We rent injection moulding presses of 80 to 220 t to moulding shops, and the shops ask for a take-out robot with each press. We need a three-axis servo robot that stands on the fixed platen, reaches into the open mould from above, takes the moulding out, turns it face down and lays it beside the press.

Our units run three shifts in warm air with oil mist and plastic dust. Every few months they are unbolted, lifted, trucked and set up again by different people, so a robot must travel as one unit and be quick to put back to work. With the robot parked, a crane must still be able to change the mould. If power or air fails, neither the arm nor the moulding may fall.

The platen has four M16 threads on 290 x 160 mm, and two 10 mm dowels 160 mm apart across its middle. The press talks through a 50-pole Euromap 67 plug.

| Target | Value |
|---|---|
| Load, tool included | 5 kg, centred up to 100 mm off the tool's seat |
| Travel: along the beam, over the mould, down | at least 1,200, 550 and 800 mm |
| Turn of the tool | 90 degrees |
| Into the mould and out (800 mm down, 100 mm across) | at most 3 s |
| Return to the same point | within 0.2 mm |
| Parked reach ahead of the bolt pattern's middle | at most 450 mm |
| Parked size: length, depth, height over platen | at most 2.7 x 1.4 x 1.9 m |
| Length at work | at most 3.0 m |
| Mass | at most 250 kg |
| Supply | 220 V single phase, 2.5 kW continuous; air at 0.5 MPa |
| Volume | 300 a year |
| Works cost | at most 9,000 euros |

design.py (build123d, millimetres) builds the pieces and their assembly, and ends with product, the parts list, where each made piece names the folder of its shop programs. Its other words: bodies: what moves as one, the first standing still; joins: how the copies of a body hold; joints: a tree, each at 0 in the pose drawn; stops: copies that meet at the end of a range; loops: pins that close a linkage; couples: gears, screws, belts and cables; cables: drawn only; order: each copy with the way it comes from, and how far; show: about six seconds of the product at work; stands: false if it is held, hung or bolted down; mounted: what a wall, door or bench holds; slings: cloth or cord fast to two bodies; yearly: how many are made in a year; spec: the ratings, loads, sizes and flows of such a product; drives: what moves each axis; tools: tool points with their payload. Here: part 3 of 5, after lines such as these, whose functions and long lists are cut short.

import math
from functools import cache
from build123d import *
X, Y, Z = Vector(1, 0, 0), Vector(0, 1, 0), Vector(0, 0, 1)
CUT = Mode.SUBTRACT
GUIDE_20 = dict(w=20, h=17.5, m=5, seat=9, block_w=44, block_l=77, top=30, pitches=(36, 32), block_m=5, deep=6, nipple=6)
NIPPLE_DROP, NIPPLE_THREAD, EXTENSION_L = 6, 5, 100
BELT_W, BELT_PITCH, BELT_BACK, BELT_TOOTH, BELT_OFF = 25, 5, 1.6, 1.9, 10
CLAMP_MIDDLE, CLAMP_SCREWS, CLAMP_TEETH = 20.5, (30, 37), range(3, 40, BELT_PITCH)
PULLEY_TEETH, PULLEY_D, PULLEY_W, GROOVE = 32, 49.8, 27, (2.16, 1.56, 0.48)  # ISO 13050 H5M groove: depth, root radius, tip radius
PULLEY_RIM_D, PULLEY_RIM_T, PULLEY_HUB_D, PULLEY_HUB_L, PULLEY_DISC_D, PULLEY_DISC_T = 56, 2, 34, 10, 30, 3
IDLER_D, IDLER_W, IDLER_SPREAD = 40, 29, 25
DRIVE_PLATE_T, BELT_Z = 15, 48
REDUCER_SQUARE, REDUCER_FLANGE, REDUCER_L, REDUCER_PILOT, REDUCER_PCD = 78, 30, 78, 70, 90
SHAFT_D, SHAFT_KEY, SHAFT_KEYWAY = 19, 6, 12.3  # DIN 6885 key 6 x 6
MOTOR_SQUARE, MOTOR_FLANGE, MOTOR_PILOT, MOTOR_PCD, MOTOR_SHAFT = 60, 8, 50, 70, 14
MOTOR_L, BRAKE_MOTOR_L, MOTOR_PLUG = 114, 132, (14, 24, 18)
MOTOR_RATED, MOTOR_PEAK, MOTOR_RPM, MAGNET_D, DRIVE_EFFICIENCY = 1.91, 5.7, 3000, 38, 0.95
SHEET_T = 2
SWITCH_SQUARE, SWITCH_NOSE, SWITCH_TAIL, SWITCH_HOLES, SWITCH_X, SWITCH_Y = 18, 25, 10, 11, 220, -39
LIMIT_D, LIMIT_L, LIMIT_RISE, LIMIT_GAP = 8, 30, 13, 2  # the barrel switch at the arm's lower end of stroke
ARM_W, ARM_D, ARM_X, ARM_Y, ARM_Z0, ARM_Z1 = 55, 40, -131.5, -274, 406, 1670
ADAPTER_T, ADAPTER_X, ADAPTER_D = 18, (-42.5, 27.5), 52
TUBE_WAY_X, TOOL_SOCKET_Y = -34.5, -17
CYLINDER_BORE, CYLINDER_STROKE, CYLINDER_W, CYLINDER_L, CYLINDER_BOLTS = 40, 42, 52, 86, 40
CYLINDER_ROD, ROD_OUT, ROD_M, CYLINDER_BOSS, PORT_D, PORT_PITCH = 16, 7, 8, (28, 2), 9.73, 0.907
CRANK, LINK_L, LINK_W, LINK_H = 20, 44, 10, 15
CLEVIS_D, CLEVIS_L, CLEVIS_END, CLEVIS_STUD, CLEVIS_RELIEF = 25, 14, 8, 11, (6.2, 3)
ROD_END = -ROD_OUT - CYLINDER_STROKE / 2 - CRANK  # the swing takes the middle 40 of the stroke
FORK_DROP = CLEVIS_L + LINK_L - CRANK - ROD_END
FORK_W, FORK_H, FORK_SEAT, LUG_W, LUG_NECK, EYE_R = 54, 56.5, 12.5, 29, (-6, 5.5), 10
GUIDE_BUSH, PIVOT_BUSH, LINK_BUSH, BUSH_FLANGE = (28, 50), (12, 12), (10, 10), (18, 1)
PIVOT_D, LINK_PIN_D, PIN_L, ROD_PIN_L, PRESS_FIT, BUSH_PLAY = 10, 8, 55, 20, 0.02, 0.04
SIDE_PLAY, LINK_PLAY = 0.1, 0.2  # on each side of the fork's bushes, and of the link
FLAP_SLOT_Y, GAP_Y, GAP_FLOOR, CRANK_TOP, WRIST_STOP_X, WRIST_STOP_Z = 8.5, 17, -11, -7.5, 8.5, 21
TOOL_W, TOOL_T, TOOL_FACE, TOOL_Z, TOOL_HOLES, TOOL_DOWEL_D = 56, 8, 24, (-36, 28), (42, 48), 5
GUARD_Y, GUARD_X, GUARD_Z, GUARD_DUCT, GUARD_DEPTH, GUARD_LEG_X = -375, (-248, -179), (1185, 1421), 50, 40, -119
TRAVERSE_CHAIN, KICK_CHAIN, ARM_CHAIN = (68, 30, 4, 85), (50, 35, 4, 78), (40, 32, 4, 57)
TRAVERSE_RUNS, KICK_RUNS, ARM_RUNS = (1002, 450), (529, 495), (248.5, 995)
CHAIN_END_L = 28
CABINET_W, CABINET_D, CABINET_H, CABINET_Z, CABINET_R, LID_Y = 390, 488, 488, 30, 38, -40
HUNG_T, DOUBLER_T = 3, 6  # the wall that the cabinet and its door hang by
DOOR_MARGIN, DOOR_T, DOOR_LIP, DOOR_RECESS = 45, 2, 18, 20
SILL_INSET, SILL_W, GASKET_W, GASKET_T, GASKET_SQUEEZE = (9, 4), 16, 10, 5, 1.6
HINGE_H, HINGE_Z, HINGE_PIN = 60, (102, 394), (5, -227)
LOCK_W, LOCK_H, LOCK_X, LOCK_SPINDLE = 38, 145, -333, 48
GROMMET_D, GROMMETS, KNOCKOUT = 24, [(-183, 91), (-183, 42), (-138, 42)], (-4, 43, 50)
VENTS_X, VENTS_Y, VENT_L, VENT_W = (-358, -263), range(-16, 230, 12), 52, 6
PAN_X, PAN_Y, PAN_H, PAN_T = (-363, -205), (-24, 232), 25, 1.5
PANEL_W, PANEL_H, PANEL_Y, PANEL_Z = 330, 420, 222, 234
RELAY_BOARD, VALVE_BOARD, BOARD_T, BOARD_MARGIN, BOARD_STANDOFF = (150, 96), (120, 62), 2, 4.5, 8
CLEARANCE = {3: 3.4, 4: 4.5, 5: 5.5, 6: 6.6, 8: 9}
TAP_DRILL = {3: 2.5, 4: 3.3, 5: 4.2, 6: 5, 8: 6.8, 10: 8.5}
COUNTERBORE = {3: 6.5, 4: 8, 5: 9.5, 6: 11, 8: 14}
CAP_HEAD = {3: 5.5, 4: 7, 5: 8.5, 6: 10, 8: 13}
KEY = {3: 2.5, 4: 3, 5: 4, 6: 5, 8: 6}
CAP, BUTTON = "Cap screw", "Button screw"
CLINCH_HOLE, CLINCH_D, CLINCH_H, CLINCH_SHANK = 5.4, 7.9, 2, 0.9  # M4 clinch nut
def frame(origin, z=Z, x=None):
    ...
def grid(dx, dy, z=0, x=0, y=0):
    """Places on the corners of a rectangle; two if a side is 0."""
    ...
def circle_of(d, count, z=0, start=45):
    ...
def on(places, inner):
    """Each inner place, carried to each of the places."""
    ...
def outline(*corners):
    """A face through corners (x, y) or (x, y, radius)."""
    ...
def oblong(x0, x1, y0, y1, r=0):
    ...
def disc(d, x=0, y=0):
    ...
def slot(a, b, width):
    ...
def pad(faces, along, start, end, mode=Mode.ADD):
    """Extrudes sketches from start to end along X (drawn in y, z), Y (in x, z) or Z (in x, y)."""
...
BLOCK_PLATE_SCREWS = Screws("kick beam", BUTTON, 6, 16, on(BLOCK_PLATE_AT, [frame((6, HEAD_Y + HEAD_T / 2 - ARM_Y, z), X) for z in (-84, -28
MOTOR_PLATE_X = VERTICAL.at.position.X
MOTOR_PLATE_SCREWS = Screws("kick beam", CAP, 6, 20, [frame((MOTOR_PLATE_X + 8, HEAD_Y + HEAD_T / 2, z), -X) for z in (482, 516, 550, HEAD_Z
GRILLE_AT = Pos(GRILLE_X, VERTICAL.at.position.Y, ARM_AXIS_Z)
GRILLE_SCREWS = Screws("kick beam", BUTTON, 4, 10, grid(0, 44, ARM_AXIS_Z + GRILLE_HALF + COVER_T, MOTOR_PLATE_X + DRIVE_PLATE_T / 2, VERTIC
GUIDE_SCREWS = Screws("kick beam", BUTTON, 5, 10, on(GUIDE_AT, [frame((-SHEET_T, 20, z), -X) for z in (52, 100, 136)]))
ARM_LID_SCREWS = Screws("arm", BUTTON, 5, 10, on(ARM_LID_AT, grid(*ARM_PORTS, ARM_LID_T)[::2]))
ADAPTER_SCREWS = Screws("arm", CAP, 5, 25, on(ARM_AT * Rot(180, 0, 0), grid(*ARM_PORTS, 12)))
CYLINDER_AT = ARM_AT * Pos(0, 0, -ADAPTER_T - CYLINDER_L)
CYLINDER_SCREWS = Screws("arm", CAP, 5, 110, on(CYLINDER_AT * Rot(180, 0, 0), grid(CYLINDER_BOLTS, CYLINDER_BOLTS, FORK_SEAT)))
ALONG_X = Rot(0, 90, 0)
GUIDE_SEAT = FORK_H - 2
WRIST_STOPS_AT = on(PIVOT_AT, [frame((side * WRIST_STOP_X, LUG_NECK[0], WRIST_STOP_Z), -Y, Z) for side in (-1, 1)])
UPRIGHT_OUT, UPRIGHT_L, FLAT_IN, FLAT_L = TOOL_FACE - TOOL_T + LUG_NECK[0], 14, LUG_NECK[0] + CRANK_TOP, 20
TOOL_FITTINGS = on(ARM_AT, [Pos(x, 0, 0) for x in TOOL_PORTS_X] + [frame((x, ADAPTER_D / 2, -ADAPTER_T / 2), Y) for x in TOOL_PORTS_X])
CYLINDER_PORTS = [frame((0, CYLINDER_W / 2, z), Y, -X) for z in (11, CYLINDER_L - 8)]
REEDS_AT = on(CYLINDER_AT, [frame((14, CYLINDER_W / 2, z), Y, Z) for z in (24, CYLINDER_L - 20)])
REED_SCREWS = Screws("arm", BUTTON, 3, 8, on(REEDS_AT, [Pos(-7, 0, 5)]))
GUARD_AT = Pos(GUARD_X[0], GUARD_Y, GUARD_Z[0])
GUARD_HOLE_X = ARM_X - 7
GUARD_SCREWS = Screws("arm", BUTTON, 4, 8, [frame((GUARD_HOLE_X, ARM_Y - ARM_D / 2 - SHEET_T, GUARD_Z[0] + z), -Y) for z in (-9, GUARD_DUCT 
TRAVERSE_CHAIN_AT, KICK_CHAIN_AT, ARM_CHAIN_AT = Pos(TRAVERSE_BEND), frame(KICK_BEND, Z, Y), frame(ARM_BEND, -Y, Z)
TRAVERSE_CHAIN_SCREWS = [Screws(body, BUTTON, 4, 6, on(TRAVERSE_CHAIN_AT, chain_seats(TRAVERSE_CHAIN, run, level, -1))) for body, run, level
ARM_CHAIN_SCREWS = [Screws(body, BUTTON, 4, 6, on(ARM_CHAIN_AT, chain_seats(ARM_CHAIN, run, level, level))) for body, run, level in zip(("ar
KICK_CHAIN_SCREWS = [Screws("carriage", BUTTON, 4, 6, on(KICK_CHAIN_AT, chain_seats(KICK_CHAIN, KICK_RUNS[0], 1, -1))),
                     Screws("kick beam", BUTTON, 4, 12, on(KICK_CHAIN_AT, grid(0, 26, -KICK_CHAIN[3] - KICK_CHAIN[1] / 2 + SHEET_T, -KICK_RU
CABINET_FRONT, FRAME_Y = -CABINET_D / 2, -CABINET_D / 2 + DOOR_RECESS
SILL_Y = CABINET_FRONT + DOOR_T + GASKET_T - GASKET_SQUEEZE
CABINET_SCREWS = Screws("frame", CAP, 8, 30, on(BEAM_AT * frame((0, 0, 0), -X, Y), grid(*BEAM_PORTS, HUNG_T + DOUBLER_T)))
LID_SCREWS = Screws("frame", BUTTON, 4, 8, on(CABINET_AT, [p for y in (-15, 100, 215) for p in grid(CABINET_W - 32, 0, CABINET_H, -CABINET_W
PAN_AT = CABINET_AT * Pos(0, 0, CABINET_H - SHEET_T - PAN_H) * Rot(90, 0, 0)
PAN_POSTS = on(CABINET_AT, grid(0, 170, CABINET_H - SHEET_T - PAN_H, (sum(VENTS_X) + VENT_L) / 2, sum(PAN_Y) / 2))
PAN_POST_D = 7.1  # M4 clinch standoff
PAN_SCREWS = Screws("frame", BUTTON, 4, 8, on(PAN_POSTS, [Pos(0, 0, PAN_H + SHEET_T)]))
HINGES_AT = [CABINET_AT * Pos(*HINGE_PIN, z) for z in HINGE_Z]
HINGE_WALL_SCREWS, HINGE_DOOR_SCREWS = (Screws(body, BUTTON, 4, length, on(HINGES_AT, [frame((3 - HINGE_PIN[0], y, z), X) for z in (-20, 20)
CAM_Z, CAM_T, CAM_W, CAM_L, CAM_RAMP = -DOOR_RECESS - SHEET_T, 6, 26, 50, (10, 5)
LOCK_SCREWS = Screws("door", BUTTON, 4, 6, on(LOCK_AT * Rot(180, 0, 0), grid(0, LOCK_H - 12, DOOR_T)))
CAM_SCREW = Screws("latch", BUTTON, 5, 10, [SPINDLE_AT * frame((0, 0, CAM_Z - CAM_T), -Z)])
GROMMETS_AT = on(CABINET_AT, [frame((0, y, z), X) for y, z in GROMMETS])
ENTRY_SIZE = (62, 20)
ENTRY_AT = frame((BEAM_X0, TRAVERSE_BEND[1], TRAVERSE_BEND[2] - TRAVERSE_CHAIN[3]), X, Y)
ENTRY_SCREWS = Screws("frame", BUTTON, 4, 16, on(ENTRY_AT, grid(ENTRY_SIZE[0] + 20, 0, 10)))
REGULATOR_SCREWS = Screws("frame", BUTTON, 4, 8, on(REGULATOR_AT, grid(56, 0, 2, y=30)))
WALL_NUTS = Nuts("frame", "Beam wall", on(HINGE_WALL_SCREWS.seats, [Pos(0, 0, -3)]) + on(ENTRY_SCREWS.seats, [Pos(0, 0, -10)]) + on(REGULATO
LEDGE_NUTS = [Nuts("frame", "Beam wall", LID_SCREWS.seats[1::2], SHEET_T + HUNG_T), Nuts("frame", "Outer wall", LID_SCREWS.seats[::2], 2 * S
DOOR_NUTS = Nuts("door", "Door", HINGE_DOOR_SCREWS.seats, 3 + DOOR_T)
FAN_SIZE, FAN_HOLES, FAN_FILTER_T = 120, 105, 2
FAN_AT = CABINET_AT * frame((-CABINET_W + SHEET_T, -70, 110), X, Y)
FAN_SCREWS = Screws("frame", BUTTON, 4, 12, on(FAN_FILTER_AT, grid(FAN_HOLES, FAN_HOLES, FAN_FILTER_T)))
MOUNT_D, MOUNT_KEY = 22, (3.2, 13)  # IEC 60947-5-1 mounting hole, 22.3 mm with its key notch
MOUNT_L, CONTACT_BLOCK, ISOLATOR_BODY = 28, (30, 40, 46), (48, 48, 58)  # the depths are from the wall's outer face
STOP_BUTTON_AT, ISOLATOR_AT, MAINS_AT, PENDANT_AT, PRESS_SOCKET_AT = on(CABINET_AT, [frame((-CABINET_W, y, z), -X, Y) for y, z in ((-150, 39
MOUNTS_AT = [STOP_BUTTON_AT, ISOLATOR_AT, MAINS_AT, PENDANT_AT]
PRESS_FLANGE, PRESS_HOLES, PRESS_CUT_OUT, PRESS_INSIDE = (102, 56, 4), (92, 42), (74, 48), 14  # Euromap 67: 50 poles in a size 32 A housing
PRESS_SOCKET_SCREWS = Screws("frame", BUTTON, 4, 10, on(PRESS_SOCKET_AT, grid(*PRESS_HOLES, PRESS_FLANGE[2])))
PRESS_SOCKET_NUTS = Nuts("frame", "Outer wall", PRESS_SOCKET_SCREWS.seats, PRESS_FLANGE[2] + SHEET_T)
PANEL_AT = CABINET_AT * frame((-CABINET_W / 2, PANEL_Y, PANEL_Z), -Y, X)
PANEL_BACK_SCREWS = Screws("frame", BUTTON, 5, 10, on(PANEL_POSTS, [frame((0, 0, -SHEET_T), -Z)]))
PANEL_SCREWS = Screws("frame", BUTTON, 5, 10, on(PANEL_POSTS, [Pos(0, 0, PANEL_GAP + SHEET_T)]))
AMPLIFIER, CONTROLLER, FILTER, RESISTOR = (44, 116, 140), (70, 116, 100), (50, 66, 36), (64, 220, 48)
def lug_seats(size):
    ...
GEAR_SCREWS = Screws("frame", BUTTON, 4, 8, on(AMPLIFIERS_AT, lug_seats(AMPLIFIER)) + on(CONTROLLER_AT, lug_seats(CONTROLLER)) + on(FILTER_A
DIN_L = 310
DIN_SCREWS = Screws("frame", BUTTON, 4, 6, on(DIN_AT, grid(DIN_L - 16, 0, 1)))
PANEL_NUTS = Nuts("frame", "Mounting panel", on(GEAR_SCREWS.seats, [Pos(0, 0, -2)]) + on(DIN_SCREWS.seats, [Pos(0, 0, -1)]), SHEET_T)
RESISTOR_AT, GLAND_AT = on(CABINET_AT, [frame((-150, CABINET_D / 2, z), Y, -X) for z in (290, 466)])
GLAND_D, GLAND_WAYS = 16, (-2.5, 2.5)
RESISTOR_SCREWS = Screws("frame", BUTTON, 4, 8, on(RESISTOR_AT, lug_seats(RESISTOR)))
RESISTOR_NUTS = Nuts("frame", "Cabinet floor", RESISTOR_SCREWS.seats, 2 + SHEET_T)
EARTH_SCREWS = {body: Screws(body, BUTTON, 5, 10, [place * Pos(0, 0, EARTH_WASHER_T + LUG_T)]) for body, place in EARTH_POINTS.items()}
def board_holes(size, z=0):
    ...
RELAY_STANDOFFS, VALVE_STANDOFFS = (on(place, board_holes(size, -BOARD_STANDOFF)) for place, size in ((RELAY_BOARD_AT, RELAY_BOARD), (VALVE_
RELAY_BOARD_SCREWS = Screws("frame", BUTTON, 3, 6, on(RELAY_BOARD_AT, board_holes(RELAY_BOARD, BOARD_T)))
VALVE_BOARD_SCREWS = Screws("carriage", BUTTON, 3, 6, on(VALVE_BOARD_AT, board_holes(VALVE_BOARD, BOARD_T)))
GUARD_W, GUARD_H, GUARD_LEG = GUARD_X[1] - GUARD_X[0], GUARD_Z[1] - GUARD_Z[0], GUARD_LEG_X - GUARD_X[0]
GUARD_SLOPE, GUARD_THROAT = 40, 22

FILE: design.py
def make_chain_bracket():
    w, h, leg, duct, d, s = GUARD_W, GUARD_H, GUARD_LEG, GUARD_DUCT, GUARD_DEPTH, GUARD_SLOPE
    arm, hole = ARM_Y - ARM_D / 2 - GUARD_Y, GUARD_HOLE_X - GUARD_X[0]
    with BuildPart() as bracket:
        add(folded(SHEET_T,
                   [(0, 0, s), (s, 0, 0), (leg, 0, 0), (leg, 0, duct), (w + GUARD_THROAT, 0, duct), (w, 0, duct + GUARD_THROAT), (w, 0, h), (0, 0, h)],
                   [(0, 0, s), (0, 0, h), (0, d, h, 16), (0, d, s)],
                   [(0, 0, s), (s, 0, 0), (s, d, 0), (0, d, s)],
                   [(s, 0, 0), (leg - 16, 0, 0), (leg - 16, d, 0), (s, d, 0)],
                   [(leg, 0, 0), (leg, 0, duct), (leg, arm, duct), (leg, arm, 0)],
                   [(leg, arm, 0), (leg, arm, duct), (leg - 9, arm, duct), (leg - 9, arm, duct + 18, 3), (hole - 16, arm, duct + 18, 3), (hole - 16, arm, -18, 3), (leg - 9, arm, -18, 3), (leg - 9, arm, 0)],
                   radii={4: 10}))
        pad([slot((17, z), (w - 12, z), 8) for z in range(h - 13, h - 170, -21)], Y, 0, SHEET_T, CUT)
        pad(oblong(hole - 9, hole + 11, 7, duct - 7, 5), Y, arm - SHEET_T, arm, CUT)  # the tubes pass into the arm
        GUARD_SCREWS.clear(GUARD_AT)
        ARM_CHAIN_SCREWS[0].clear(GUARD_AT)
    return bracket.part


def make_bracket_liner():
    w, duct, throat = GUARD_W, GUARD_DUCT, GUARD_THROAT
    with BuildPart() as liner:
        add(folded(SHEET_T, *section_walls([(GUARD_LEG - 13, duct), (w + throat, duct), (w, duct + throat), (w, GUARD_H)], Y, SHEET_T, GUARD_DEPTH)))
        pad(oblong(GUARD_DEPTH - 16, GUARD_DEPTH + 1, GUARD_H - 16, GUARD_H + 1) - disc(32, GUARD_DEPTH - 16, GUARD_H - 16), X, w - SHEET_T, w, CUT)
        pad([disc(4, 12 + 9 * i, duct + throat + 16 + 12 * j + 6 * (i % 2)) for i in range(3) for j in range(11)], X, w - SHEET_T, w, CUT)
    return liner.part


def make_bracket_gusset():
    leg, tab, near, d = GUARD_LEG - SHEET_T, ARM_Y - ARM_D / 2 - GUARD_Y - SHEET_T, GUARD_W + GUARD_THROAT + 2, GUARD_DEPTH
    with BuildPart() as gusset:  # closes the bracket's leg above and below
        pad(outline((near, d), (leg - 10, d), (leg - 10, 13), (leg, 13), (leg, tab - 3), (leg - 3, tab), (near + 1, tab)), Z, 0, SHEET_T)
    return gusset.part


def make_wrist_adapter():
    with BuildPart() as adapter:
        pad(oblong(*ADAPTER_X, -ADAPTER_D / 2, ADAPTER_D / 2, 3), Z, -ADAPTER_T, 0)
        ADAPTER_SCREWS.clear(ARM_AT, sunk=10)
        CYLINDER_SCREWS.tap(ARM_AT)
        bore(CYLINDER_BOSS[0], -ADAPTER_T, CYLINDER_BOSS[1] + 0.5 - ADAPTER_T)  # centres the cylinder
        # vacuum and grip air pass from the top to the tool's fittings at the back
        ports = on(ARM_AT.inverse(), TOOL_FITTINGS)
        bore(5, -5, 0, ports)
        bore(TAP_DRILL[5], -ADAPTER_T / 2 - 3, 0, ports[:2])
        bore(TAP_DRILL[5], -ADAPTER_D / 2, 0, ports[2:])
        bore(13, -ADAPTER_T, 0, [Pos(TUBE_WAY_X, 0)])  # way for the wrist's tubes
        bore(8, -ADAPTER_T, 0, [Pos(TUBE_WAY_X, TOOL_SOCKET_Y)])  # M8 x 1 for the tool's socket
    return adapter.part


def make_wrist_fork():
    w, d, (front, back), r = FORK_W / 2, CYLINDER_W / 2, LUG_NECK, EYE_R
    lug = [(back, FORK_DROP - FORK_H, 6.5), (back, 12, 6.5), (r, 5, 6), (r, -r, r - 0.5), (-r, -r, r - 0.5), (-r, 5, 6), (front, 12, 6.5)]
    with BuildPart() as fork:  # the guide of the crosshead, and under it the lug that the tool plate swings on
        pad(outline((-d, 0), (d, 0), (d, -34, 8), (d - 8, -46, 8), (d - 8, -FORK_H, 2), *[(y - CRANK, z - FORK_DROP, radius) for y, z, radius in lug]), X, -w, w)
        pad([oblong(side * LUG_W / 2, side * w, -d - r, d) for side in (-1, 1)], Z, -FORK_DROP - r, -FORK_H, CUT)
        pad(oblong(-13, 13, 8 - FORK_H, -10, 6.5), Y, -d, 8 - d, CUT)
        bore(GUIDE_BUSH[0], -GUIDE_SEAT, 0)
        bore(CLEVIS_D + 1, -FORK_H - 3, 0)
        bore(PIVOT_BUSH[0], -w, w, [Pos(0, -CRANK, -FORK_DROP) * ALONG_X])
        bore(6, front - back, 0, on(CYLINDER_AT.inverse(), WRIST_STOPS_AT))
        CYLINDER_SCREWS.clear(CYLINDER_AT, sunk=FORK_H)
    return fork.part


def make_tool_flap():
    gap, (low, high), back, r, end = LUG_W / 2 + BUSH_FLANGE[1] + SIDE_PLAY, TOOL_Z, TOOL_T - TOOL_FACE, EYE_R, CRANK + LINK_PIN_D
    face = frame((0, -TOOL_FACE, (low + high) / 2), -Y, X)
    with BuildPart() as flap:  # the tool plate, with two ears for the pivot and a crank behind them
        pad(outline((-TOOL_FACE, low, 2), (back + 4, low, 8), (back + 12, -end, 8), (end, -end, 7.5), (end, CRANK_TOP, 2), (r, CRANK_TOP, 6.5), (r, r, r - 0.5), (back, r, 6.5), (back, high, 2), (-TOOL_FACE, high, 2)),
            X, -TOOL_W / 2, TOOL_W / 2)
        pad(oblong(-gap, gap, back, GAP_Y, 5.5), Z, GAP_FLOOR, high, CUT)
        block(-LINK_W / 2 - LINK_PLAY, LINK_W / 2 + LINK_PLAY, FLAP_SLOT_Y, end, low, high, CUT)
        bore(PIVOT_D - PRESS_FIT, -TOOL_W / 2, TOOL_W / 2, [ALONG_X])
        bore(LINK_PIN_D - PRESS_FIT, -TOOL_W / 2, TOOL_W / 2, [Pos(0, CRANK, -CRANK) * ALONG_X])
        # four M6 and two dowels for the tool
        threaded(6, 10, on(face, grid(*TOOL_HOLES)))
        reamed(TOOL_DOWEL_D, TOOL_T, on(face, grid(TOOL_HOLES[0], 0)))
    return flap.part


def make_wrist_link():
    with BuildPart() as link:
        pad(slot((0, 0), (0, LINK_L), LINK_H) - [disc(LINK_BUSH[0], 0, z) for z in (0, LINK_L)], X, -LINK_W / 2, LINK_W / 2)
    return link.part


def clevis_profile():
    r, stud, (neck, relief), top = (CLEVIS_D - BUSH_PLAY) / 2, ROD_M / 2, CLEVIS_RELIEF, CLEVIS_L + CLEVIS_STUD
    return [(0, -CLEVIS_END), (r - 0.5, -CLEVIS_END), (r, 0.5 - CLEVIS_END), (r, CLEVIS_L - 0.5), (r - 0.5, CLEVIS_L), (neck / 2, CLEVIS_L), (neck / 2, CLEVIS_L + relief),
            (stud, CLEVIS_L + relief), (stud, top - 0.8), (stud - 0.8, top), (0, top)]


def make_rod_clevis():
    with BuildPart() as clevis:  # a crosshead: it runs in the fork's bush and keeps the link's side thrust off the rod
        turned(clevis_profile())
        block(-LINK_W / 2 - LINK_PLAY, LINK_W / 2 + LINK_PLAY, -CLEVIS_D, CLEVIS_D, -CLEVIS_END, FLAP_SLOT_Y, CUT)
        bore(LINK_PIN_D - PRESS_FIT, -CLEVIS_D, CLEVIS_D, [ALONG_X])
    return clevis.part


# ---------------------------------------------------------------- cabinet


def cabinet_wall(x, out, t):
    """A side wall with its outer face at x: round at the front, set back for the door, with a ledge for the lid."""
    front, back, h, r, ledge = CABINET_FRONT, CABINET_D / 2, CABINET_H, CABINET_R, CABINET_H - SHEET_T
    rim = [(front, 0, r), (back, 0), (back, ledge), (LID_Y, ledge), (LID_Y, h), (front, h, r), (front, h - DOOR_MARGIN + 1), (FRAME_Y, h - DOOR_MARGIN + 1), (FRAME_Y, DOOR_MARGIN - 1), (front, DOOR_MARGIN - 1)]
    inner = x - out * 26
    add(folded(t, [(x, *c) for c in rim[::out]], [(x, LID_Y + 8, ledge), (x, back - 8, ledge), (inner, back - 8, ledge, 3), (inner, LID_Y + 8, ledge, 3)]))
    LEDGE_NUTS[out < 0].holes(CABINET_AT)

def make_beam_wall():
    (y, z, d), (w, h) = KNOCKOUT, ENTRY_SIZE
    with BuildPart() as wall:
        cabinet_wall(0, 1, HUNG_T)
        CABINET_SCREWS.clear(CABINET_AT)
        bore(GROMMET_D, -HUNG_T, 0, on(CABINET_AT.inverse(), GROMMETS_AT))
        pad(ring_slots([d / 2], 2.4, 4, y, z), X, -HUNG_T, 0, CUT)
        entry = (CABINET_AT.inverse() * ENTRY_AT).position
        pad(oblong(entry.Y - w / 2 - 2, entry.Y + w / 2 + 2, entry.Z - h / 2 - 2, entry.Z + h / 2 + 2, 3), X, -HUNG_T, 0, CUT)  # cable entry
        WALL_NUTS.holes(CABINET_AT)
    return wall.part


def make_outer_wall():
    fan, (w, h) = (CABINET_AT.inverse() * FAN_AT).position, PRESS_CUT_OUT
    with BuildPart() as wall:  # carries fan, switches and sockets
        cabinet_wall(-CABINET_W, -1, SHEET_T)
        pad(ring_slots((20, 31, 42, 53), 6, 6, fan.Y, fan.Z), X, -CABINET_W, -CABINET_W + SHEET_T, CUT)
        keyed = (disc(MOUNT_D + 0.3) + oblong(-MOUNT_KEY[0] / 2, MOUNT_KEY[0] / 2, 0, MOUNT_KEY[1])).face()
        extrude([keyed.moved(place) for place in on(CABINET_AT.inverse(), MOUNTS_AT)], amount=SHEET_T, dir=X, mode=CUT)
        extrude(oblong(-w / 2, w / 2, -h / 2, h / 2, 3).moved(CABINET_AT.inverse() * PRESS_SOCKET_AT), amount=SHEET_T, dir=X, mode=CUT)
        PRESS_SOCKET_NUTS.holes(CABINET_AT)
        FAN_SCREWS.clear(CABINET_AT)
    return wall.part


def make_cabinet_roof():
    with BuildPart() as roof:
        walls = section_walls([(LID_Y, CABINET_H), (CABINET_FRONT, CABINET_H), (CABINET_FRONT, CABINET_H - DOOR_MARGIN + 1)], X, SHEET_T - CABINET_W, -HUNG_T)
        add(folded(SHEET_T, *walls, radii={1: CABINET_R - SHEET_T}))
    return roof.part


def make_cabinet_floor():
    with BuildPart() as floor:
        walls = section_walls([(CABINET_FRONT, DOOR_MARGIN - 1), (CABINET_FRONT, 0), (CABINET_D / 2, 0), (CABINET_D / 2, CABINET_H - SHEET_T)], X, SHEET_T - CABINET_W, -HUNG_T)
        add(folded(SHEET_T, *walls, radii={1: CABINET_R - SHEET_T}))
        PANEL_BACK_SCREWS.clear(CABINET_AT)
        RESISTOR_NUTS.holes(CABINET_AT)
        bore(GLAND_D + 0.3, -SHEET_T, 0, [CABINET_AT.inverse() * GLAND_AT])
    return floor.part


def make_cabinet_lid():
    with BuildPart() as lid:
        pad(oblong(-CABINET_W, 0, LID_Y + 1.5, CABINET_D / 2, 2), Z, CABINET_H - SHEET_T, CABINET_H)
        pad([slot((x, y), (x + VENT_L, y), VENT_W) for x in VENTS_X for y in VENTS_Y], Z, CABINET_H - SHEET_T, CABINET_H, CUT)
        LID_SCREWS.clear(CABINET_AT)
        PAN_SCREWS.clear(CABINET_AT)
    return lid.part


def make_lid_sill():
    with BuildPart() as sill:  # shuts the seam between roof and lid from below
        pad(oblong(SHEET_T - CABINET_W, -HUNG_T, LID_Y - 12, LID_Y + 7), Z, CABINET_H - 2 * SHEET_T, CABINET_H - SHEET_T)
    return sill.part


def sill_sides(inset):
    """Left, right, bottom and top of the sill, or of a line so far inside its rim."""
    x, z = SILL_INSET[0] + inset, DOOR_MARGIN + SILL_INSET[1] + inset
    return x - CABINET_W, -x, z, CABINET_H - z


def door_opening():
    return oblong(*sill_sides(SILL_W), 6)


def pan(t, x0, x1, z0, z1, face, lip):
    """A sheet that faces -y, with four lips folded back."""
    rim = [(x0, z0), (x1, z0), (x1, z1), (x0, z1)]
    return folded(t, [(x, face, z) for x, z in rim], *[[(a[0], face, a[1]), (b[0], face, b[1]), (b[0], lip, b[1]), (a[0], lip, a[1])] for a, b in zip(rim, rim[1:] + rim[:1])])


def make_drip_pan():
    (x0, x1), (z0, z1) = PAN_X, (-y for y in PAN_Y[::-1])
    with BuildPart() as piece:  # under the lid's vents: it holds the filter mat and catches drips, and the air comes in through its sides
        add(pan(PAN_T, x0, x1, z0, z1, 0, PAN_H - 0.3))
        pad([oblong(10, 20, z + 4, z + 56, 3) for z in range(z0 + 8, z1 - 60, 60)], X, x0, x1, CUT)
        pad([oblong(x + 4, x + 44, 10, 20, 3) for x in range(x0 + 7, x1 - 48, 48)], Z, z0, z1, CUT)
        bore(PAN_POST_D, 0, PAN_T, on(PAN_AT.inverse(), PAN_POSTS))
    return piece.part


def make_door_frame():
    with BuildPart() as piece:
        pad(oblong(SHEET_T - CABINET_W, -HUNG_T, 7.5, CABINET_H - 7.5) - door_opening(), Y, FRAME_Y, FRAME_Y + SHEET_T)
    return piece.part


def make_door_sill():
    with BuildPart() as sill:  # stands up inside the door's lips and carries the gasket
        add(pan(SHEET_T, *sill_sides(0), SILL_Y, FRAME_Y))
        pad(door_opening(), Y, SILL_Y, SILL_Y + SHEET_T, CUT)
    return sill.part


def make_door_gasket():
    with BuildPart() as gasket:  # drawn free; the door's inner face squeezes it by a third
        pad(oblong(*sill_sides(SILL_W - 1 - GASKET_W), 6) - oblong(*sill_sides(SILL_W - 1), 7), Y, SILL_Y - GASKET_T, SILL_Y)
    return gasket.part


def make_doubler():
    with BuildPart() as doubler:  # spreads the cabinet's weight over its wall
        pad(oblong(-120, 120, -120, 90, 10), X, -HUNG_T - DOUBLER_T, -HUNG_T)
        CABINET_SCREWS.clear(BEAM_AT)
    return doubler.part


def make_door():
    y = CABINET_FRONT
    with BuildPart() as door:
        add(pan(DOOR_T, -CABINET_W, 0, DOOR_MARGIN, CABINET_H - DOOR_MARGIN, y, y + DOOR_LIP))
        pad(oblong(LOCK_X - 13, LOCK_X + 13, CABINET_H / 2 - 60, CABINET_H / 2 + 60, 3), Y, y, y + DOOR_T, CUT)
        LOCK_SCREWS.clear(CABINET_AT)
        DOOR_NUTS.holes(CABINET_AT)
    return door.part


def make_mounting_panel():
    with BuildPart() as panel:
        pad(oblong(-PANEL_W / 2, PANEL_W / 2, -PANEL_H / 2 - 6, PANEL_H / 2 + 6, 4), Z, -SHEET_T, 0)
        PANEL_SCREWS.clear(PANEL_AT)
        PANEL_NUTS.holes(PANEL_AT)
        bore(4.2, 0, SHEET_T, on(PANEL_AT.inverse(), RELAY_STANDOFFS))
    return panel.part


def circuit_board(size):
    with BuildPart() as board:
        block(-size[0] / 2, size[0] / 2, -size[1] / 2, size[1] / 2, 0, BOARD_T)
        bore(3.2, 0, BOARD_T, board_holes(size))
    return board.part


def make_relay_board():
    return circuit_board(RELAY_BOARD)  # the Euromap 67 signals of the press


def make_valve_board():
    return circuit_board(VALVE_BOARD)  # joins valves and switches to the signal cable


# ---------------------------------------------------------------- bought parts


@cache
def screw(piece):
    m, length = map(int, piece.split(" M")[1].split("x"))
    r, lead, cap = m / 2, min(0.6, 0.12 * m), piece.startswith(CAP)
    head, high = (CAP_HEAD[m] / 2, m) if cap else ({3: 2.85, 4: 3.8, 5: 4.75, 6: 5.25}[m], 0.55 * m)
    crown = [(head, 0.9 * high), (head - 0.1 * high, high)] if cap else [(head, 0.15 * high), (0.88 * head, 0.45 * high), (0.45 * head, high)]
    with BuildPart() as part:
        turned([(0, -length), (r - lead, -length), (r, lead - length), (r, 0), (head, 0), *crown, (0, high)])
        pad(hexagon(KEY[m] if cap else 0.62 * m), Z, 0.45 * high, high, CUT)
    return part.part


def screws_named(piece):
    return [seat * screw(piece) for group in Screws.every if group.piece == piece for seat in group.seats]


def hexagon(flats):
    return outline(*[tuple(p.position)[:2] for p in circle_of(flats / math.cos(math.pi / 6), 6, start=0)])


def ring(outer, inner, z0, z1):
    with BuildPart() as part:
        pad(disc(outer) - disc(inner), Z, z0, z1)
    return part.part


def nut(flats, m, high):
    with BuildPart() as part:
        pad(hexagon(flats) - disc(m), Z, 0, high)
    return part.part


def locking_nut():
    with BuildPart() as part:
        add(nut(8, 5, 4.7))
        turned([(2.5, 4.7), (3.75, 4.7), (3.2, 6.2), (2.5, 6.2)])
    return part.part


def dowel(d, length):
    with BuildPart() as part:
        turned([(0, 0), (d / 2 - 0.6, 0), (d / 2, 0.6), (d / 2, length - 0.6), (d / 2 - 0.6, length), (0, length)])
    return part.part


def rail_section(guide, play=0):
    w, h = guide["w"] / 2 + play, guide["h"] + play
    half = [(w, -play), (w, 0.3 * h), (w - 2, 0.42 * h), (w - 2, 0.58 * h), (w, 0.7 * h), (w, h - 1), (w - 1, h)]
    return outline(*half, *[(-y, z) for y, z in half[::-1]])


def guide_rail(guide, length):
    with BuildPart() as rail:
        pad(rail_section(guide), X, 0, length)
        bore(CLEARANCE[guide["m"]], -guide["h"], 0, rail_seats(guide, length))
        bore(COUNTERBORE[guide["m"]], 0, guide["h"], rail_seats(guide, length))
    return rail.part


def guide_block(guide):
    w, l, top = guide["block_w"] / 2, guide["block_l"] / 2, guide["top"]
    with BuildPart() as part:
        block(-l + 11, l - 11, -w, w, 4.5, top)
        block(-l, l, -w + 0.7, w - 0.7, 4.5, top - 0.7)  # end caps with wipers
        bore(guide["nipple"], -NIPPLE_THREAD - 1, 0, [grease_port(guide)])
        pad(rail_section(guide, 0.05), X, -l, l, CUT)
        bore(guide["block_m"], -guide["deep"], 0, block_seats(guide, 0))
    return part.part


def block_threads(guide):
    return [thread(guide["block_m"], seat, guide["deep"]) for seat in block_seats(guide, 0)] + [thread(guide["nipple"], grease_port(guide), NIPPLE_THREAD + 1)]


def grease_nipple(m):
    with BuildPart() as nipple:  # DIN 3405 funnel nipple, for a needle nozzle
        peg(m, -NIPPLE_THREAD, 0)
        pad(hexagon(m + 1), Z, 0, 3)
        turned([(0, 1.5), (m / 2 - 0.5, 3), (0, 3)], CUT)
    return nipple.part


def grease_extension():
    m = GUIDE_20["nipple"]
    with BuildPart() as pipe:
        peg(m, -NIPPLE_THREAD, 0)
        pad(hexagon(8), Z, 0, EXTENSION_L)
        bore(2, -NIPPLE_THREAD, EXTENSION_L)
        bore(m, EXTENSION_L - NIPPLE_THREAD - 1, EXTENSION_L)
    return pipe.part


def buffer(stop):
    d, out = stop["buffer"]
    with BuildPart() as part:
        turned([(0, -6), (3, -6), (3, 0), (d / 2, 0), (d / 2 - 1, out, 2.5), (0, out)])
    return part.part


def pulley():
    r, (deep, root, tip), step = PULLEY_D / 2, GROOVE, 360 / PULLEY_TEETH
    floor, brow, ray = r - deep + root, r - tip, lambda angle: X.rotate(Axis.Z, angle)
    spread = math.degrees(math.acos((floor ** 2 + brow ** 2 - (root + tip) ** 2) / (2 * floor * brow)))
    flanks, edges = [], [Edge.make_three_point_arc(ray(spread) * r, ray(step / 2) * r, ray(step - spread) * r)]
    for out in (ray(-spread), ray(spread)):
        toward = (X * floor - out * brow).normalized()
        flanks.append(out * brow + toward * tip)
        edges.append(Edge.make_three_point_arc(flanks[-1], out * brow + (toward + out).normalized() * tip, out * r))
    edges.append(Edge.make_three_point_arc(flanks[0], X * (r - deep), flanks[1]))
    with BuildPart() as part:
        peg(PULLEY_HUB_D, 0, PULLEY_HUB_L)
        peg(PULLEY_RIM_D, 0, PULLEY_RIM_T, [Pos(0, 0, z) for z in (PULLEY_HUB_L, PULLEY_L - PULLEY_RIM_T)])
        pad(Face(Wire([edge.rotate(Axis.Z, k * step) for k in range(PULLEY_TEETH) for edge in edges])), Z, PULLEY_HUB_L + PULLEY_RIM_T, PULLEY_L - PULLEY_RIM_T)
        bore(SHAFT_D, 0, PULLEY_L)
        block(0, SHAFT_KEYWAY, -SHAFT_KEY / 2, SHAFT_KEY / 2, 0, PULLEY_L, CUT)
    return part.part


TOOTH = [(-1.45, 0), (-0.75, -BELT_TOOTH), (0.75, -BELT_TOOTH), (1.45, 0)]  # the belt's round tooth
BELT_END = CLAMP_TEETH[-1] + 1.5


def belt(drive):
    """The belt's strand from clamp to clamp."""
    land = BELT_OFF - BELT_BACK
    teeth = [(x + u, land + v) for x in range(-CLAMP_TEETH[-1], drive.span + CLAMP_TEETH[-1] + 1, BELT_PITCH) for u, v in TOOTH]
    with BuildPart() as part:
        pad(outline((-BELT_END, BELT_OFF), (-BELT_END, land), *teeth, (drive.span + BELT_END, land), (drive.span + BELT_END, BELT_OFF)), Y, -BELT_W / 2, BELT_W / 2)
    return part.part


def bight_path(drive):
    """An idler's centre, the angle at which the belt leaves the pulley for it, and its free length between them."""
    centre, apart = Vector(IDLER_SPREAD, IDLER_D / 2 - drive.reach), (IDLER_D + PULLEY_D) / 2 + BELT_BACK
    return centre, math.atan2(centre.Y, centre.X) + math.acos(apart / centre.length), math.sqrt(centre.length ** 2 - apart ** 2)


def belt_length(drive):
    """From end to end along the cords, round both idlers and the pulley, in whole teeth."""
    _, leave, free = bight_path(drive)
    wrapped = (math.pi / 2 - leave) * (IDLER_D + PULLEY_D + 2 * BELT_BACK)
    return BELT_PITCH * math.ceil((drive.span + 2 * (BELT_END + free - IDLER_SPREAD) + wrapped) / BELT_PITCH)


def belt_bight(drive):
    """The same belt where it rises round one idler, over the pulley and down round the other."""
    (centre, leave, free), r_idler, r_pulley = bight_path(drive), IDLER_D / 2, PULLEY_D / 2
    ray = lambda angle: Vector(math.cos(angle), math.sin(angle))
    flip = lambda p: Vector(-p.X, p.Y)
    rims = []
    for inner, outer in ((r_pulley, r_idler + BELT_BACK), (r_pulley + BELT_BACK, r_idler)):
        tail = [centre + ray(a) * outer for a in (math.pi + leave, math.radians(215), math.radians(245))]
        top = ray(leave) * inner
        rims.append((tail[2], [Edge.make_three_point_arc(top, (0, inner), flip(top)), Edge.make_line(top, tail[0]), Edge.make_line(flip(top), flip(tail[0])),
                               Edge.make_three_point_arc(*tail), Edge.make_three_point_arc(*map(flip, tail))]))
    (a, inside), (b, outside) = rims
    band = Face(Wire([*inside, *outside, Edge.make_line(a, b), Edge.make_line(flip(a), flip(b))]))
    tooth = outline((1.45, 0.4), (-1.45, 0.4), *TOOTH)
    step = 360 / PULLEY_TEETH
    wrapped = int((90 - math.degrees(leave)) / step)
    places = [Rot(0, 0, k * step) * Pos(0, r_pulley) for k in range(-wrapped, wrapped + 1)]
    first = BELT_PITCH - math.radians(90 - math.degrees(leave) - wrapped * step) * r_pulley
    for side in (1, -1):
        places += [Rot(0, 0, side * (math.degrees(leave) - 90)) * Pos(side * (first + k * BELT_PITCH), r_pulley) for k in range(int(free / BELT_PITCH))]
    with BuildPart() as part:
        pad(band.fuse(*[tooth.moved(p) for p in places]).clean().faces()[0], Z, BELT_Z - BELT_W / 2, BELT_Z + BELT_W / 2)
    return part.part


def square(size, corner):
    h = size / 2
    return outline(*[p for a, b in ((1, 1), (-1, 1), (-1, -1), (1, -1)) for p in [(a * h, b * (h - corner)), (a * (h - corner), b * h)][:: a * b]])


def plug_places(length):
    """The outlets of a motor's power and encoder plugs."""
    return [Vector(MOTOR_SQUARE / 2 + MOTOR_PLUG[0] / 2, -MOTOR_PLUG[1] / 2, z) for z in (46 - length, 16 - length)]


def motor_case(length):
    out, wide, high = MOTOR_PLUG
    with BuildPart() as case:
        pad(square(MOTOR_SQUARE, 3), Z, -MOTOR_FLANGE, 0)
        pad(square(MOTOR_SQUARE, 17.5), Z, 28 - length, -MOTOR_FLANGE)
        pad(square(MOTOR_SQUARE - 2, 16.5), Z, -length, 28 - length)  # encoder's cap
        peg(MOTOR_PILOT - 0.03, 0, 3)
        for p in plug_places(length):
            block(MOTOR_SQUARE / 2 - 2, MOTOR_SQUARE / 2 + out, -wide / 2, wide / 2, p.Z - high / 2, p.Z + high / 2)
        bore(CLEARANCE[5], -MOTOR_FLANGE, 0, circle_of(MOTOR_PCD, 4))
        bore(MOTOR_SHAFT + 0.1, -95, 3)
        bore(MAGNET_D + 1, -70, -16)
        bore(41, -104, -95)
    return case.part


def motor_rotor():
    with BuildPart() as rotor:  # shaft with key, magnets and encoder disc
        peg(MOTOR_SHAFT, -100, 30)
        peg(MAGNET_D, -69.9, -16.1)
        peg(40, -102, -100)
        block(0, MOTOR_SHAFT / 2 + 2, -2.5, 2.5, 8, 28)
    return rotor.part


SUN_Z = -REDUCER_L + 34


def reducer_housing():
    with BuildPart() as housing:
        pad(square(REDUCER_SQUARE, 2), Z, -REDUCER_FLANGE, 0)
        peg(MOTOR_SQUARE - 2, -REDUCER_L, -REDUCER_FLANGE)
        pad(square(MOTOR_SQUARE, 2), Z, -REDUCER_L, 14 - REDUCER_L)
        peg(REDUCER_PILOT - 0.04, 0, 5)
        bore(MOTOR_PILOT, -REDUCER_L, 4 - REDUCER_L)
        bore(30.1, -REDUCER_L, SUN_Z)
        bore(46.1, SUN_Z, -14)
        bore(25.1, -14, 5)
        bore(8, 0, MOTOR_SQUARE, [HUB_SCREW_SEAT])  # the key reaches the hub's screw through here
        bore(6, -14, 0, circle_of(REDUCER_PCD, 4))
        bore(5, -REDUCER_L, 12 - REDUCER_L, circle_of(MOTOR_PCD, 4))
    return housing.part


def reducer_input():
    with BuildPart() as hub:  # hub for the motor's shaft, and sun gear
        peg(30, 5 - REDUCER_L, SUN_Z)
        peg(10, SUN_Z, SUN_Z + 16)
        bore(MOTOR_SHAFT, -REDUCER_L, 31 - REDUCER_L)
        block(0, MOTOR_SHAFT / 2 + 2.3, -2.5, 2.5, -REDUCER_L, 31 - REDUCER_L, CUT)
        bore(5, -7, 3, [HUB_SCREW_SEAT])
    return hub.part


def reducer_output():
    end = PULLEY_Z + PULLEY_L - 1
    with BuildPart() as shaft:  # planet carrier and keyed shaft
        peg(46, SUN_Z + 0.1, -14.1)
        peg(25, -14.1, PULLEY_Z)
        peg(SHAFT_D - 0.02, PULLEY_Z, end)
        block(0, SHAFT_KEYWAY - 0.3, -SHAFT_KEY / 2 + 0.01, SHAFT_KEY / 2 - 0.01, PULLEY_Z + 3, end - 3)
        bore(10.2, SUN_Z, SUN_Z + 17)
        bore(6, end - 16, end)
    return shaft.part


def set_screw():
    with BuildPart() as part:
        turned([(0, -6), (1.9, -6), (2.5, -5.4), (2.5, 0), (0, 0)])
        pad(hexagon(2.5), Z, -2.3, 0, CUT)
    return part.part


def cable_chain(chain, runs, free, screws, place):
    """A chain whose run number free stops short, at a loose end link."""
    w, h, wall, r = chain
    ends = [-run + (CHAIN_END_L + 0.2) * (k == free) for k, run in enumerate(runs)]

    def band(thick, beyond):
        a, b = r + thick / 2, r - thick / 2
        upper, lower = (end - beyond for end in ends)
        return Face(Wire([Edge.make_three_point_arc((0, a), (a, 0), (0, -a)), Edge.make_three_point_arc((0, b), (b, 0), (0, -b)),
                          *Wire.make_polygon([(0, a), (upper, a), (upper, b), (0, b)], close=False).edges(), *Wire.make_polygon([(0, -a), (lower, -a), (lower, -b), (0, -b)], close=False).edges()]))

    with BuildPart() as part:
        pad(band(h, 0), Y, -w / 2, w / 2)
        pad(band(h - 2 * wall, 1), Y, wall - w / 2, w / 2 - wall, CUT)
        end_joint(chain, runs, free, 0.05, CUT)
        if chain is KICK_CHAIN:
            block(-runs[1] - 62, -runs[1], -w / 2, w / 2, -r - h / 2, SHEET_T - r - h / 2)
            screws[1].clear(place)
        else:
            bore(4, -SHEET_T - wall, 0, screws[1 - free].seen_from(place))
    return part.part


def end_joint(chain, runs, free, play, mode):
    """The end link's two cheeks, whose pins sit in the first link of the band."""
    w, h, wall, r = chain
    x, z = -runs[free] + CHAIN_END_L, r * (1 - 2 * free)
    for side in (-1, 1):
        pad(oblong(x - 1, x + 16 + play, z - 8 - play, z + 8 + play), Y, *sorted((side * (w / 2 - wall), side * (w / 2 - wall / 2 + play))), mode)
        pad(disc(8 + 2 * play, x + 9, z), Y, *sorted((side * (w / 2 - wall), side * w / 2)), mode)


def chain_end(chain, runs, free, screws, place):
    w, h, wall, r = chain
    z = r * (1 - 2 * free)
    with BuildPart() as link:
        pad(oblong(-w / 2, w / 2, z - h / 2, z + h / 2) - oblong(wall - w / 2, w / 2 - wall, z + wall - h / 2, z + h / 2 - wall), X, -runs[free], CHAIN_END_L - runs[free])
        end_joint(chain, runs, free, 0, Mode.ADD)
        bore(4, -SHEET_T - wall, 0, screws[free].seen_from(place))
    return link.part


CHAINS = {"Traverse": (TRAVERSE_CHAIN, TRAVERSE_RUNS, 0, TRAVERSE_CHAIN_SCREWS, TRAVERSE_CHAIN_AT), "Kick": (KICK_CHAIN, KICK_RUNS, 0, KICK_CHAIN_SCREWS, KICK_CHAIN_AT),
          "Arm": (ARM_CHAIN, ARM_RUNS, 1, ARM_CHAIN_SCREWS, ARM_CHAIN_AT)}


def inductive_switch():
    half = SWITCH_SQUARE / 2
    with BuildPart() as switch:
        pad(oblong(-half, half, 0, SWITCH_SQUARE, 1.5), X, -SWITCH_TAIL, SWITCH_NOSE)
        bore(3.2, -SWITCH_SQUARE, 0, SWITCH_SEATS)
        bore(6, 0, SWITCH_SQUARE, SWITCH_SEATS)
    return switch.part


def limit_switch():
    with BuildPart() as switch:
        peg(LIMIT_D, 0, LIMIT_L)
    return switch.part


def tool_socket():
    with BuildPart() as socket:  # M8 connector to IEC 61076-2-104
        peg(8, -10, 0)
        pad(hexagon(10), Z, 0, 3)
        peg(9, 3, 10)
        bore(6, 5, 10)
    return socket.part


def reed_switch():
    with BuildPart() as switch:
        block(-12, 12, -3.5, 3.5, 0, 5)
        bore(3.2, 0, 5, [Pos(-7, 0)])
    return switch.part


def push_fitting(tube):
    with BuildPart() as fitting:
        peg(5, -4, 0)
        pad(hexagon(10), Z, 0, 5)
        peg(10, 5, 16)
        bore(2.5, -4, 16)
        bore(tube + 0.1, 6, 16)
    return fitting.part


THROTTLE_INLET = (18, 0, 13)


def throttle():
    with BuildPart() as valve:  # its inlet swivels round the needle
        peg(PORT_D, -5, 0)
        pad(hexagon(12), Z, 0, 6)
        peg(13, 6, 20)
        peg(7, 20, 28)
        peg(10, 0, THROTTLE_INLET[0], [frame((0, 0, THROTTLE_INLET[2]), X)])
        bore(3, -5, THROTTLE_INLET[2] + 2)
        bore(3, 0, 8, [frame((0, 0, THROTTLE_INLET[2]), X)])
        bore(4.1, 8, THROTTLE_INLET[0], [frame((0, 0, THROTTLE_INLET[2]), X)])
    return valve.part


PISTON_Z, PISTON_H, ROD_TAPPED = 18, 14, 13


def air_cylinder():
    with BuildPart() as body:
        pad(square(CYLINDER_W, 2), Z, 0, CYLINDER_L)
        peg(CYLINDER_BOSS[0] - 0.03, CYLINDER_L, CYLINDER_L + CYLINDER_BOSS[1])
        bore(CYLINDER_BORE, PISTON_Z, PISTON_Z + PISTON_H + CYLINDER_STROKE)
        bore(CYLINDER_ROD + 0.06, 0, PISTON_Z)
        bore(CLEARANCE[5], 0, CYLINDER_L, grid(CYLINDER_BOLTS, CYLINDER_BOLTS))
        bore(CYLINDER_BORE - 10, PISTON_Z - 9, CYLINDER_L - 6)
        bore(PORT_D, -5.5, 0, CYLINDER_PORTS)
        bore(3, -CYLINDER_W / 2, 0, CYLINDER_PORTS)
        bore(3, -3.5, 0, on(CYLINDER_AT.inverse(), on(REEDS_AT, [Pos(-7, 0, 0)])))
    return body.part


def piston_rod():
    low = PISTON_Z + CYLINDER_STROKE / 2 - CRANK
    with BuildPart() as rod:
        peg(CYLINDER_BORE - 0.06, low, low + PISTON_H)
        peg(CYLINDER_ROD, ROD_END, low)
        bore(ROD_M, ROD_END, ROD_END + ROD_TAPPED)
    return rod.part

def lined_bush(bush, shaft):
    """Drawn with the interference that it has in its seat, and the bore that it has once it is pressed in."""
    return ring(bush[0] + PRESS_FIT, shaft + BUSH_PLAY, 0, bush[1])


def flanged_bush():
    (d, length), (flange, t), r = PIVOT_BUSH, BUSH_FLANGE, (PIVOT_D + BUSH_PLAY) / 2
    with BuildPart() as bush:
        turned([(r, -t), (flange / 2, -t), (flange / 2, 0), ((d + PRESS_FIT) / 2, 0), ((d + PRESS_FIT) / 2, length - t), (r, length - t)])
    return bush.part


def upright_stop():
    with BuildPart() as bolt:
        peg(8, UPRIGHT_OUT - 1, UPRIGHT_OUT)
        pad(hexagon(10), Z, UPRIGHT_OUT - 5, UPRIGHT_OUT - 1)
        peg(6, UPRIGHT_OUT - 5 - UPRIGHT_L, UPRIGHT_OUT - 5)
    return bolt.part


def flat_stop():
    with BuildPart() as bolt:
        turned([(0, FLAT_IN), (2.4, FLAT_IN), (3, FLAT_IN + 0.6), (3, FLAT_IN + FLAT_L), (0, FLAT_IN + FLAT_L)])
        pad(hexagon(3), Z, FLAT_IN + FLAT_L - 3.5, FLAT_IN + FLAT_L, CUT)
    return bolt.part


MANIFOLD_PORTS = [Vector(x, 55, z) for z in (12, 26) for x in (-15, 0, 15)]


def valve_manifold():
    with BuildPart() as part:  # three stations on a base: the wrist's, with two coils; the grip's; and a twin valve for vacuum and blow-off
        block(-27, 27, -55, 55, 0, 34)
        pad([oblong(x - 8, x + 8, -50, 50, 1.5) for x in (-18, 0, 18)], Z, 34, 62)
        pad([oblong(x - 7, x + 7, y - 9, y + 9, 2) for x, y in ((-18, 38), (-18, -38), (0, -38), (18, -38), (18, 38))], Z, 62, 76)
        bore(4, 0, 10, grid(0, 90))
    return part.part


def vacuum_ejector():
    with BuildPart() as part:  # ejector, filter and silencer, with its digital vacuum switch behind the window
        block(-15, 15, -46, 46, 0, 60)
        pad(oblong(-20, 20, 40, 84, 3), Y, -52, -22)
        peg(20, 60, 96, [Pos(0, 22)])
        bore(4, 0, 10, grid(0, 70))
    return part.part


def filter_regulator():
    with BuildPart() as part:
        block(-36, 36, 20, 40, 0, 2)
        block(-20, 20, -10, 40, 2, 46)
        upright = [frame((0, 0, 25), Y)]
        peg(34, -84, -10, upright)
        peg(28, 40, 72, upright)
        peg(38, 46, 62, [Pos(0, 15)])
        bore(CLEARANCE[4], 0, 2, grid(56, 0, y=30))
    return part.part


def shut_off_valve():
    with BuildPart() as valve:  # at the regulator's inlet; its knob takes a padlock
        block(-48, -20, -8, 22, 10, 44)
        peg(24, 44, 60, [Pos(-34, 7)])
        bore(11.4, 0, 12, [frame((-48, 7, 27), X)])
    return valve.part


AIR_OUTLET, DUMP_PLUG = (56, 7, 34), (47, 52, 22)


def dump_valve():
    with BuildPart() as valve:  # at the regulator's outlet, with its coil above and its silencer below
        block(20, AIR_OUTLET[0], -8, 22, 10, 44)
        pad(oblong(38, AIR_OUTLET[0], 11, 33, 2), Y, 22, DUMP_PLUG[1])
        peg(14, -36, -8, [frame((44, 0, 27), Y)])
    return valve.part


def pressure_switch():
    with BuildPart() as switch:
        pad(oblong(26, 50, -5, 19, 2), Z, 44, 66)
    return switch.part


# Lanes across the traverse chain: three pairs of power and encoder cables, the signal cable and the air hose; earth wires lie above them
TRAVERSE_LANES, POWER_D, ENCODER_D, EARTH_D, EARTH_LIFT = [7.4 * (k - 3.5) for k in range(8)], 7, 6, 3, 7.5


def cable_entry():
    w, h = ENTRY_SIZE
    ways = [disc(d + 0.2, x) for d, x in zip([POWER_D, ENCODER_D] * 3 + [7, 4], TRAVERSE_LANES)] + [disc(EARTH_D + 0.2, x, EARTH_LIFT) for x in TRAVERSE_LANES[:3]]
    with BuildPart() as part:
        pad(oblong(-w / 2 - 16, w / 2 + 16, -h / 2 - 6, h / 2 + 6, 5) - ways, Z, 0, 10)
        ENTRY_SCREWS.clear(ENTRY_AT)
    return part.part


def blind_grommet():
    r = GROMMET_D / 2
    with BuildPart() as part:
        turned([(0, -3), (r - 2, -3), (r - 2, -HUNG_T - 2), (r + 1.5, -HUNG_T - 1.5), (r + 1.5, -HUNG_T), (r, -HUNG_T), (r, 0), (r + 1.5, 0), (r + 1.5, 0.8), (r - 2, 0.8), (r - 2, -2), (0, -2)])
    return part.part


def fan():
    with BuildPart() as part:
        pad(oblong(-FAN_SIZE / 2, FAN_SIZE / 2, -FAN_SIZE / 2, FAN_SIZE / 2, 6) - disc(FAN_SIZE - 6), Z, 0, 25)
        peg(42, 2, 25)
        pad([oblong(15, FAN_SIZE / 2 - 2, -2, 2).moved(Rot(0, 0, 45 + 90 * k)) for k in range(4)], Z, 22, 25)
        for k in range(7):
            add(Solid.make_box(36, 22, 1.2, Plane((18, -11, 0))).moved(Rot(0, 0, 360 * k / 7) * Pos(0, 0, 11) * Rot(35, 0, 0)))
        bore(4, 0, 12, grid(FAN_HOLES, FAN_HOLES))
    return part.part


def fan_filter():
    half = FAN_SIZE / 2 + 2
    with BuildPart() as guard:
        pad(oblong(-half, half, -half, half, 6), Z, 0, FAN_FILTER_T)
        pad(square(2 * half, 27), Z, FAN_FILTER_T, 10)
        bore(FAN_SIZE - 6, 0, 8.5)
        pad([slot((-x, y), (x, y), 4) for x, y in ((math.isqrt(52 ** 2 - y ** 2), y) for y in range(-48, 49, 6))], Z, 8.5, 10, CUT)
        bore(CLEARANCE[4], 0, FAN_FILTER_T, grid(FAN_HOLES, FAN_HOLES))
    return guard.part


def panel_device(profile, grip=None):
    """A switch or socket for a 22 mm hole: its front, a key for the notch, and a threaded barrel behind the wall."""
    with BuildPart() as part:
        turned([(0, -MOUNT_L), (9.5, -MOUNT_L), (9.5, -12), (MOUNT_D / 2, -12), (MOUNT_D / 2, 0), *profile])
        block(0.1 - MOUNT_KEY[0] / 2, MOUNT_KEY[0] / 2 - 0.1, 0, MOUNT_KEY[1] - 0.2, 0.2 - SHEET_T, 0)
        if grip:
            block(*grip)
    return part.part


def switch_body(size):
    """The contacts, which latch on the barrel once its nut is tight."""
    w, h, d = size
    with BuildPart() as body:
        pad(oblong(-w / 2, w / 2, -h / 2, h / 2, 2), Z, -d, -14)
        bore(19, -MOUNT_L, -14)
    return body.part


def press_socket():
    (w, h, t), (cut_w, cut_h) = PRESS_FLANGE, PRESS_CUT_OUT
    with BuildPart() as socket:
        pad(oblong(-w / 2, w / 2, -h / 2, h / 2, 4), Z, 0, t)
        pad(oblong(-41, 41, -h / 2, h / 2, 4) - oblong(-37, 37, 4 - h / 2, h / 2 - 4, 2), Z, t, 26)
        pad(oblong(1 - cut_w / 2, cut_w / 2 - 1, 1 - cut_h / 2, cut_h / 2 - 1, 3), Z, -PRESS_INSIDE, 18)
        bore(CLEARANCE[4], 0, t, grid(*PRESS_HOLES))
    return socket.part


def cable_gland():
    with BuildPart() as gland:
        peg(GLAND_D, -8, 0)
        pad(hexagon(19), Z, 0, 4)
        turned([(0, 4), (9, 4), (9, 20, 4), (0, 20)])
        bore(4.1, -8, 20, [Pos(x, 0) for x in GLAND_WAYS])
    return gland.part


def hinge_leaf(side):
    """One leaf of a door hinge: the wall's (side 1) has the middle knuckle."""
    half, face, reach = HINGE_H / 2, -HINGE_PIN[0], 28 if side > 0 else -14
    with BuildPart() as leaf:
        pad(oblong(*sorted((side * 2.4, reach)), -half, half, 2), X, face, face + 3)
        if side > 0:
            block(face, 0, 0, 5, -10, 10)
            peg(9, -10, 10)
            peg(4, -14, 14)
        else:
            bore(9.4, -10.1, 10.1)
            for z0, z1 in ((-14.5, -10.1), (10.1, 14.5)):
                block(face, 0, -5, 0, z0, z1)
                peg(9, z0, z1)
            bore(4.1, -14.1, 14.1)
        (HINGE_WALL_SCREWS if side > 0 else HINGE_DOOR_SCREWS).clear(HINGES_AT[0])
    return leaf.part


def lock_housing():
    with BuildPart() as housing:
        pad(oblong(-LOCK_W / 2, LOCK_W / 2, -LOCK_H / 2, LOCK_H / 2, 3), Z, 0, 6)
        pad(oblong(-12.7, 12.7, -59.7, 59.7, 3), Z, -12, 0)
        bore(12.1, -12, 6, [Pos(0, LOCK_SPINDLE)])
        bore(4, 0, 5, grid(0, LOCK_H - 12))
    return housing.part


def lock_handle():
    with BuildPart() as handle:
        pad(slot((0, 0), (0, -100), 22), Z, 6.1, 12)
        peg(12, -12.1, 6.1)
        peg(16, CAM_Z, -12.1)
        block(-4, 4, -4, 4, CAM_Z - CAM_T + 0.2, CAM_Z)
        bore(5, CAM_Z - CAM_T, CAM_Z + 9)
    return handle.part


def lock_cam():
    r, (run, drop) = CAM_W / 2, CAM_RAMP
    tip, ramp = r - CAM_L, [(r - run, CAM_Z), (r, CAM_Z), (r, CAM_Z - drop)]
    with BuildPart() as cam:  # a ramp along both sides and round the tip draws the door in
        pad(slot((0, 0), (tip, 0), CAM_W) - oblong(-4.05, 4.05, -4.05, 4.05), Z, CAM_Z - CAM_T, CAM_Z)
        pad([outline(*[(side * y, z) for y, z in ramp]) for side in (-1, 1)], X, tip, -r, CUT)
        revolve(outline(*ramp).moved(Pos(tip, 0) * Plane.YZ.location), Axis((tip, 0, 0), Z), 180, mode=CUT)
    return cam.part


def panel_unit(size, plugs):
    """A unit with two screw lugs, cooling ribs along one side and a row of plugs on its front."""
    w, h, d = size
    with BuildPart() as unit:
        block(-w / 2, w / 2, -h / 2, h / 2, 0, d)
        pad(oblong(-min(w / 2, 16), min(w / 2, 16), -h / 2 - 13, h / 2 + 13, 3), Z, 0, 2)
        pad([oblong(w / 2 - 5, w / 2, z, z + 3) for z in range(6, int(d * 0.6), 7)], Y, -h / 2, h / 2, CUT)
        pad([oblong(-8, 8, y - 9, y + 9, 1) for y in (h * ((k + 0.5) / plugs - 0.5) for k in range(plugs))], Z, d, d + 12)
        bore(CLEARANCE[4], -2, 0, lug_seats(size))
    return unit.part


def braking_resistor():
    w, h, d = RESISTOR
    with BuildPart() as unit:  # in a slotted guard, against touching
        block(-w / 2, w / 2, -h / 2, h / 2, 0, d)
        block(1 - w / 2, w / 2 - 1, 1 - h / 2, h / 2 - 1, 2, d - 1, CUT)
        block(-20, 20, 12 - h / 2, h / 2 - 12, 2, 28)
        pad([slot((8 - w / 2, y), (w / 2 - 8, y), 4) for y in range(-100, 101, 10)], Z, d - 1, d, CUT)
        pad(oblong(-16, 16, -h / 2 - 13, h / 2 + 13, 3), Z, 0, 2)
        bore(CLEARANCE[4], -2, 0, lug_seats(RESISTOR))
    return unit.part


def filter_mat():
    (x0, x1), (y0, y1), gap, top = PAN_X, PAN_Y, 2 * PAN_T + 0.2, CABINET_H - SHEET_T
    with BuildPart() as mat:
        block(x0 + gap, x1 - gap, y0 + gap, y1 - gap, top - PAN_H + PAN_T, top)
        bore(PAN_POST_D + 0.4, 0, PAN_H, on(CABINET_AT.inverse(), PAN_POSTS))
    return mat.part


def din_rail():
    half = [(0, 0), (13.5, 0), (13.5, 6.5), (17.5, 6.5), (17.5, 7.5), (12.5, 7.5), (12.5, 1), (0, 1)]
    with BuildPart() as rail:  # EN 60715 top-hat rail, 35 x 7.5
        pad(outline(*half[1:-1], *[(-y, z) for y, z in half[-2:0:-1]]), X, -DIN_L / 2, DIN_L / 2)
        bore(CLEARANCE[4], 0, 1, grid(DIN_L - 16, 0))
    return rail.part


def din_unit(size):
    """A unit that clips behind the lips of an EN 60715 rail."""
    w, h, d = size
    half = [(17.5, 7.5), (17.5, 6.5), (16.9, 6.5), (17.8, 4), (19.2, 4), (19.2, 7.6), (h / 2, 7.6), (h / 2, 0.72 * d), (h / 4, 0.72 * d), (h / 4, d)]
    with BuildPart() as unit:
        pad(outline(*half, *[(-y, z) for y, z in half[::-1]]), X, -w / 2, w / 2)
    return unit.part


def clinch_nut():
    with BuildPart() as part:
        turned([(2, -CLINCH_SHANK), (CLINCH_HOLE / 2, -CLINCH_SHANK), (CLINCH_HOLE / 2, 0), (CLINCH_D / 2, 0), (CLINCH_D / 2, CLINCH_H), (2, CLINCH_H)])
    return part.part
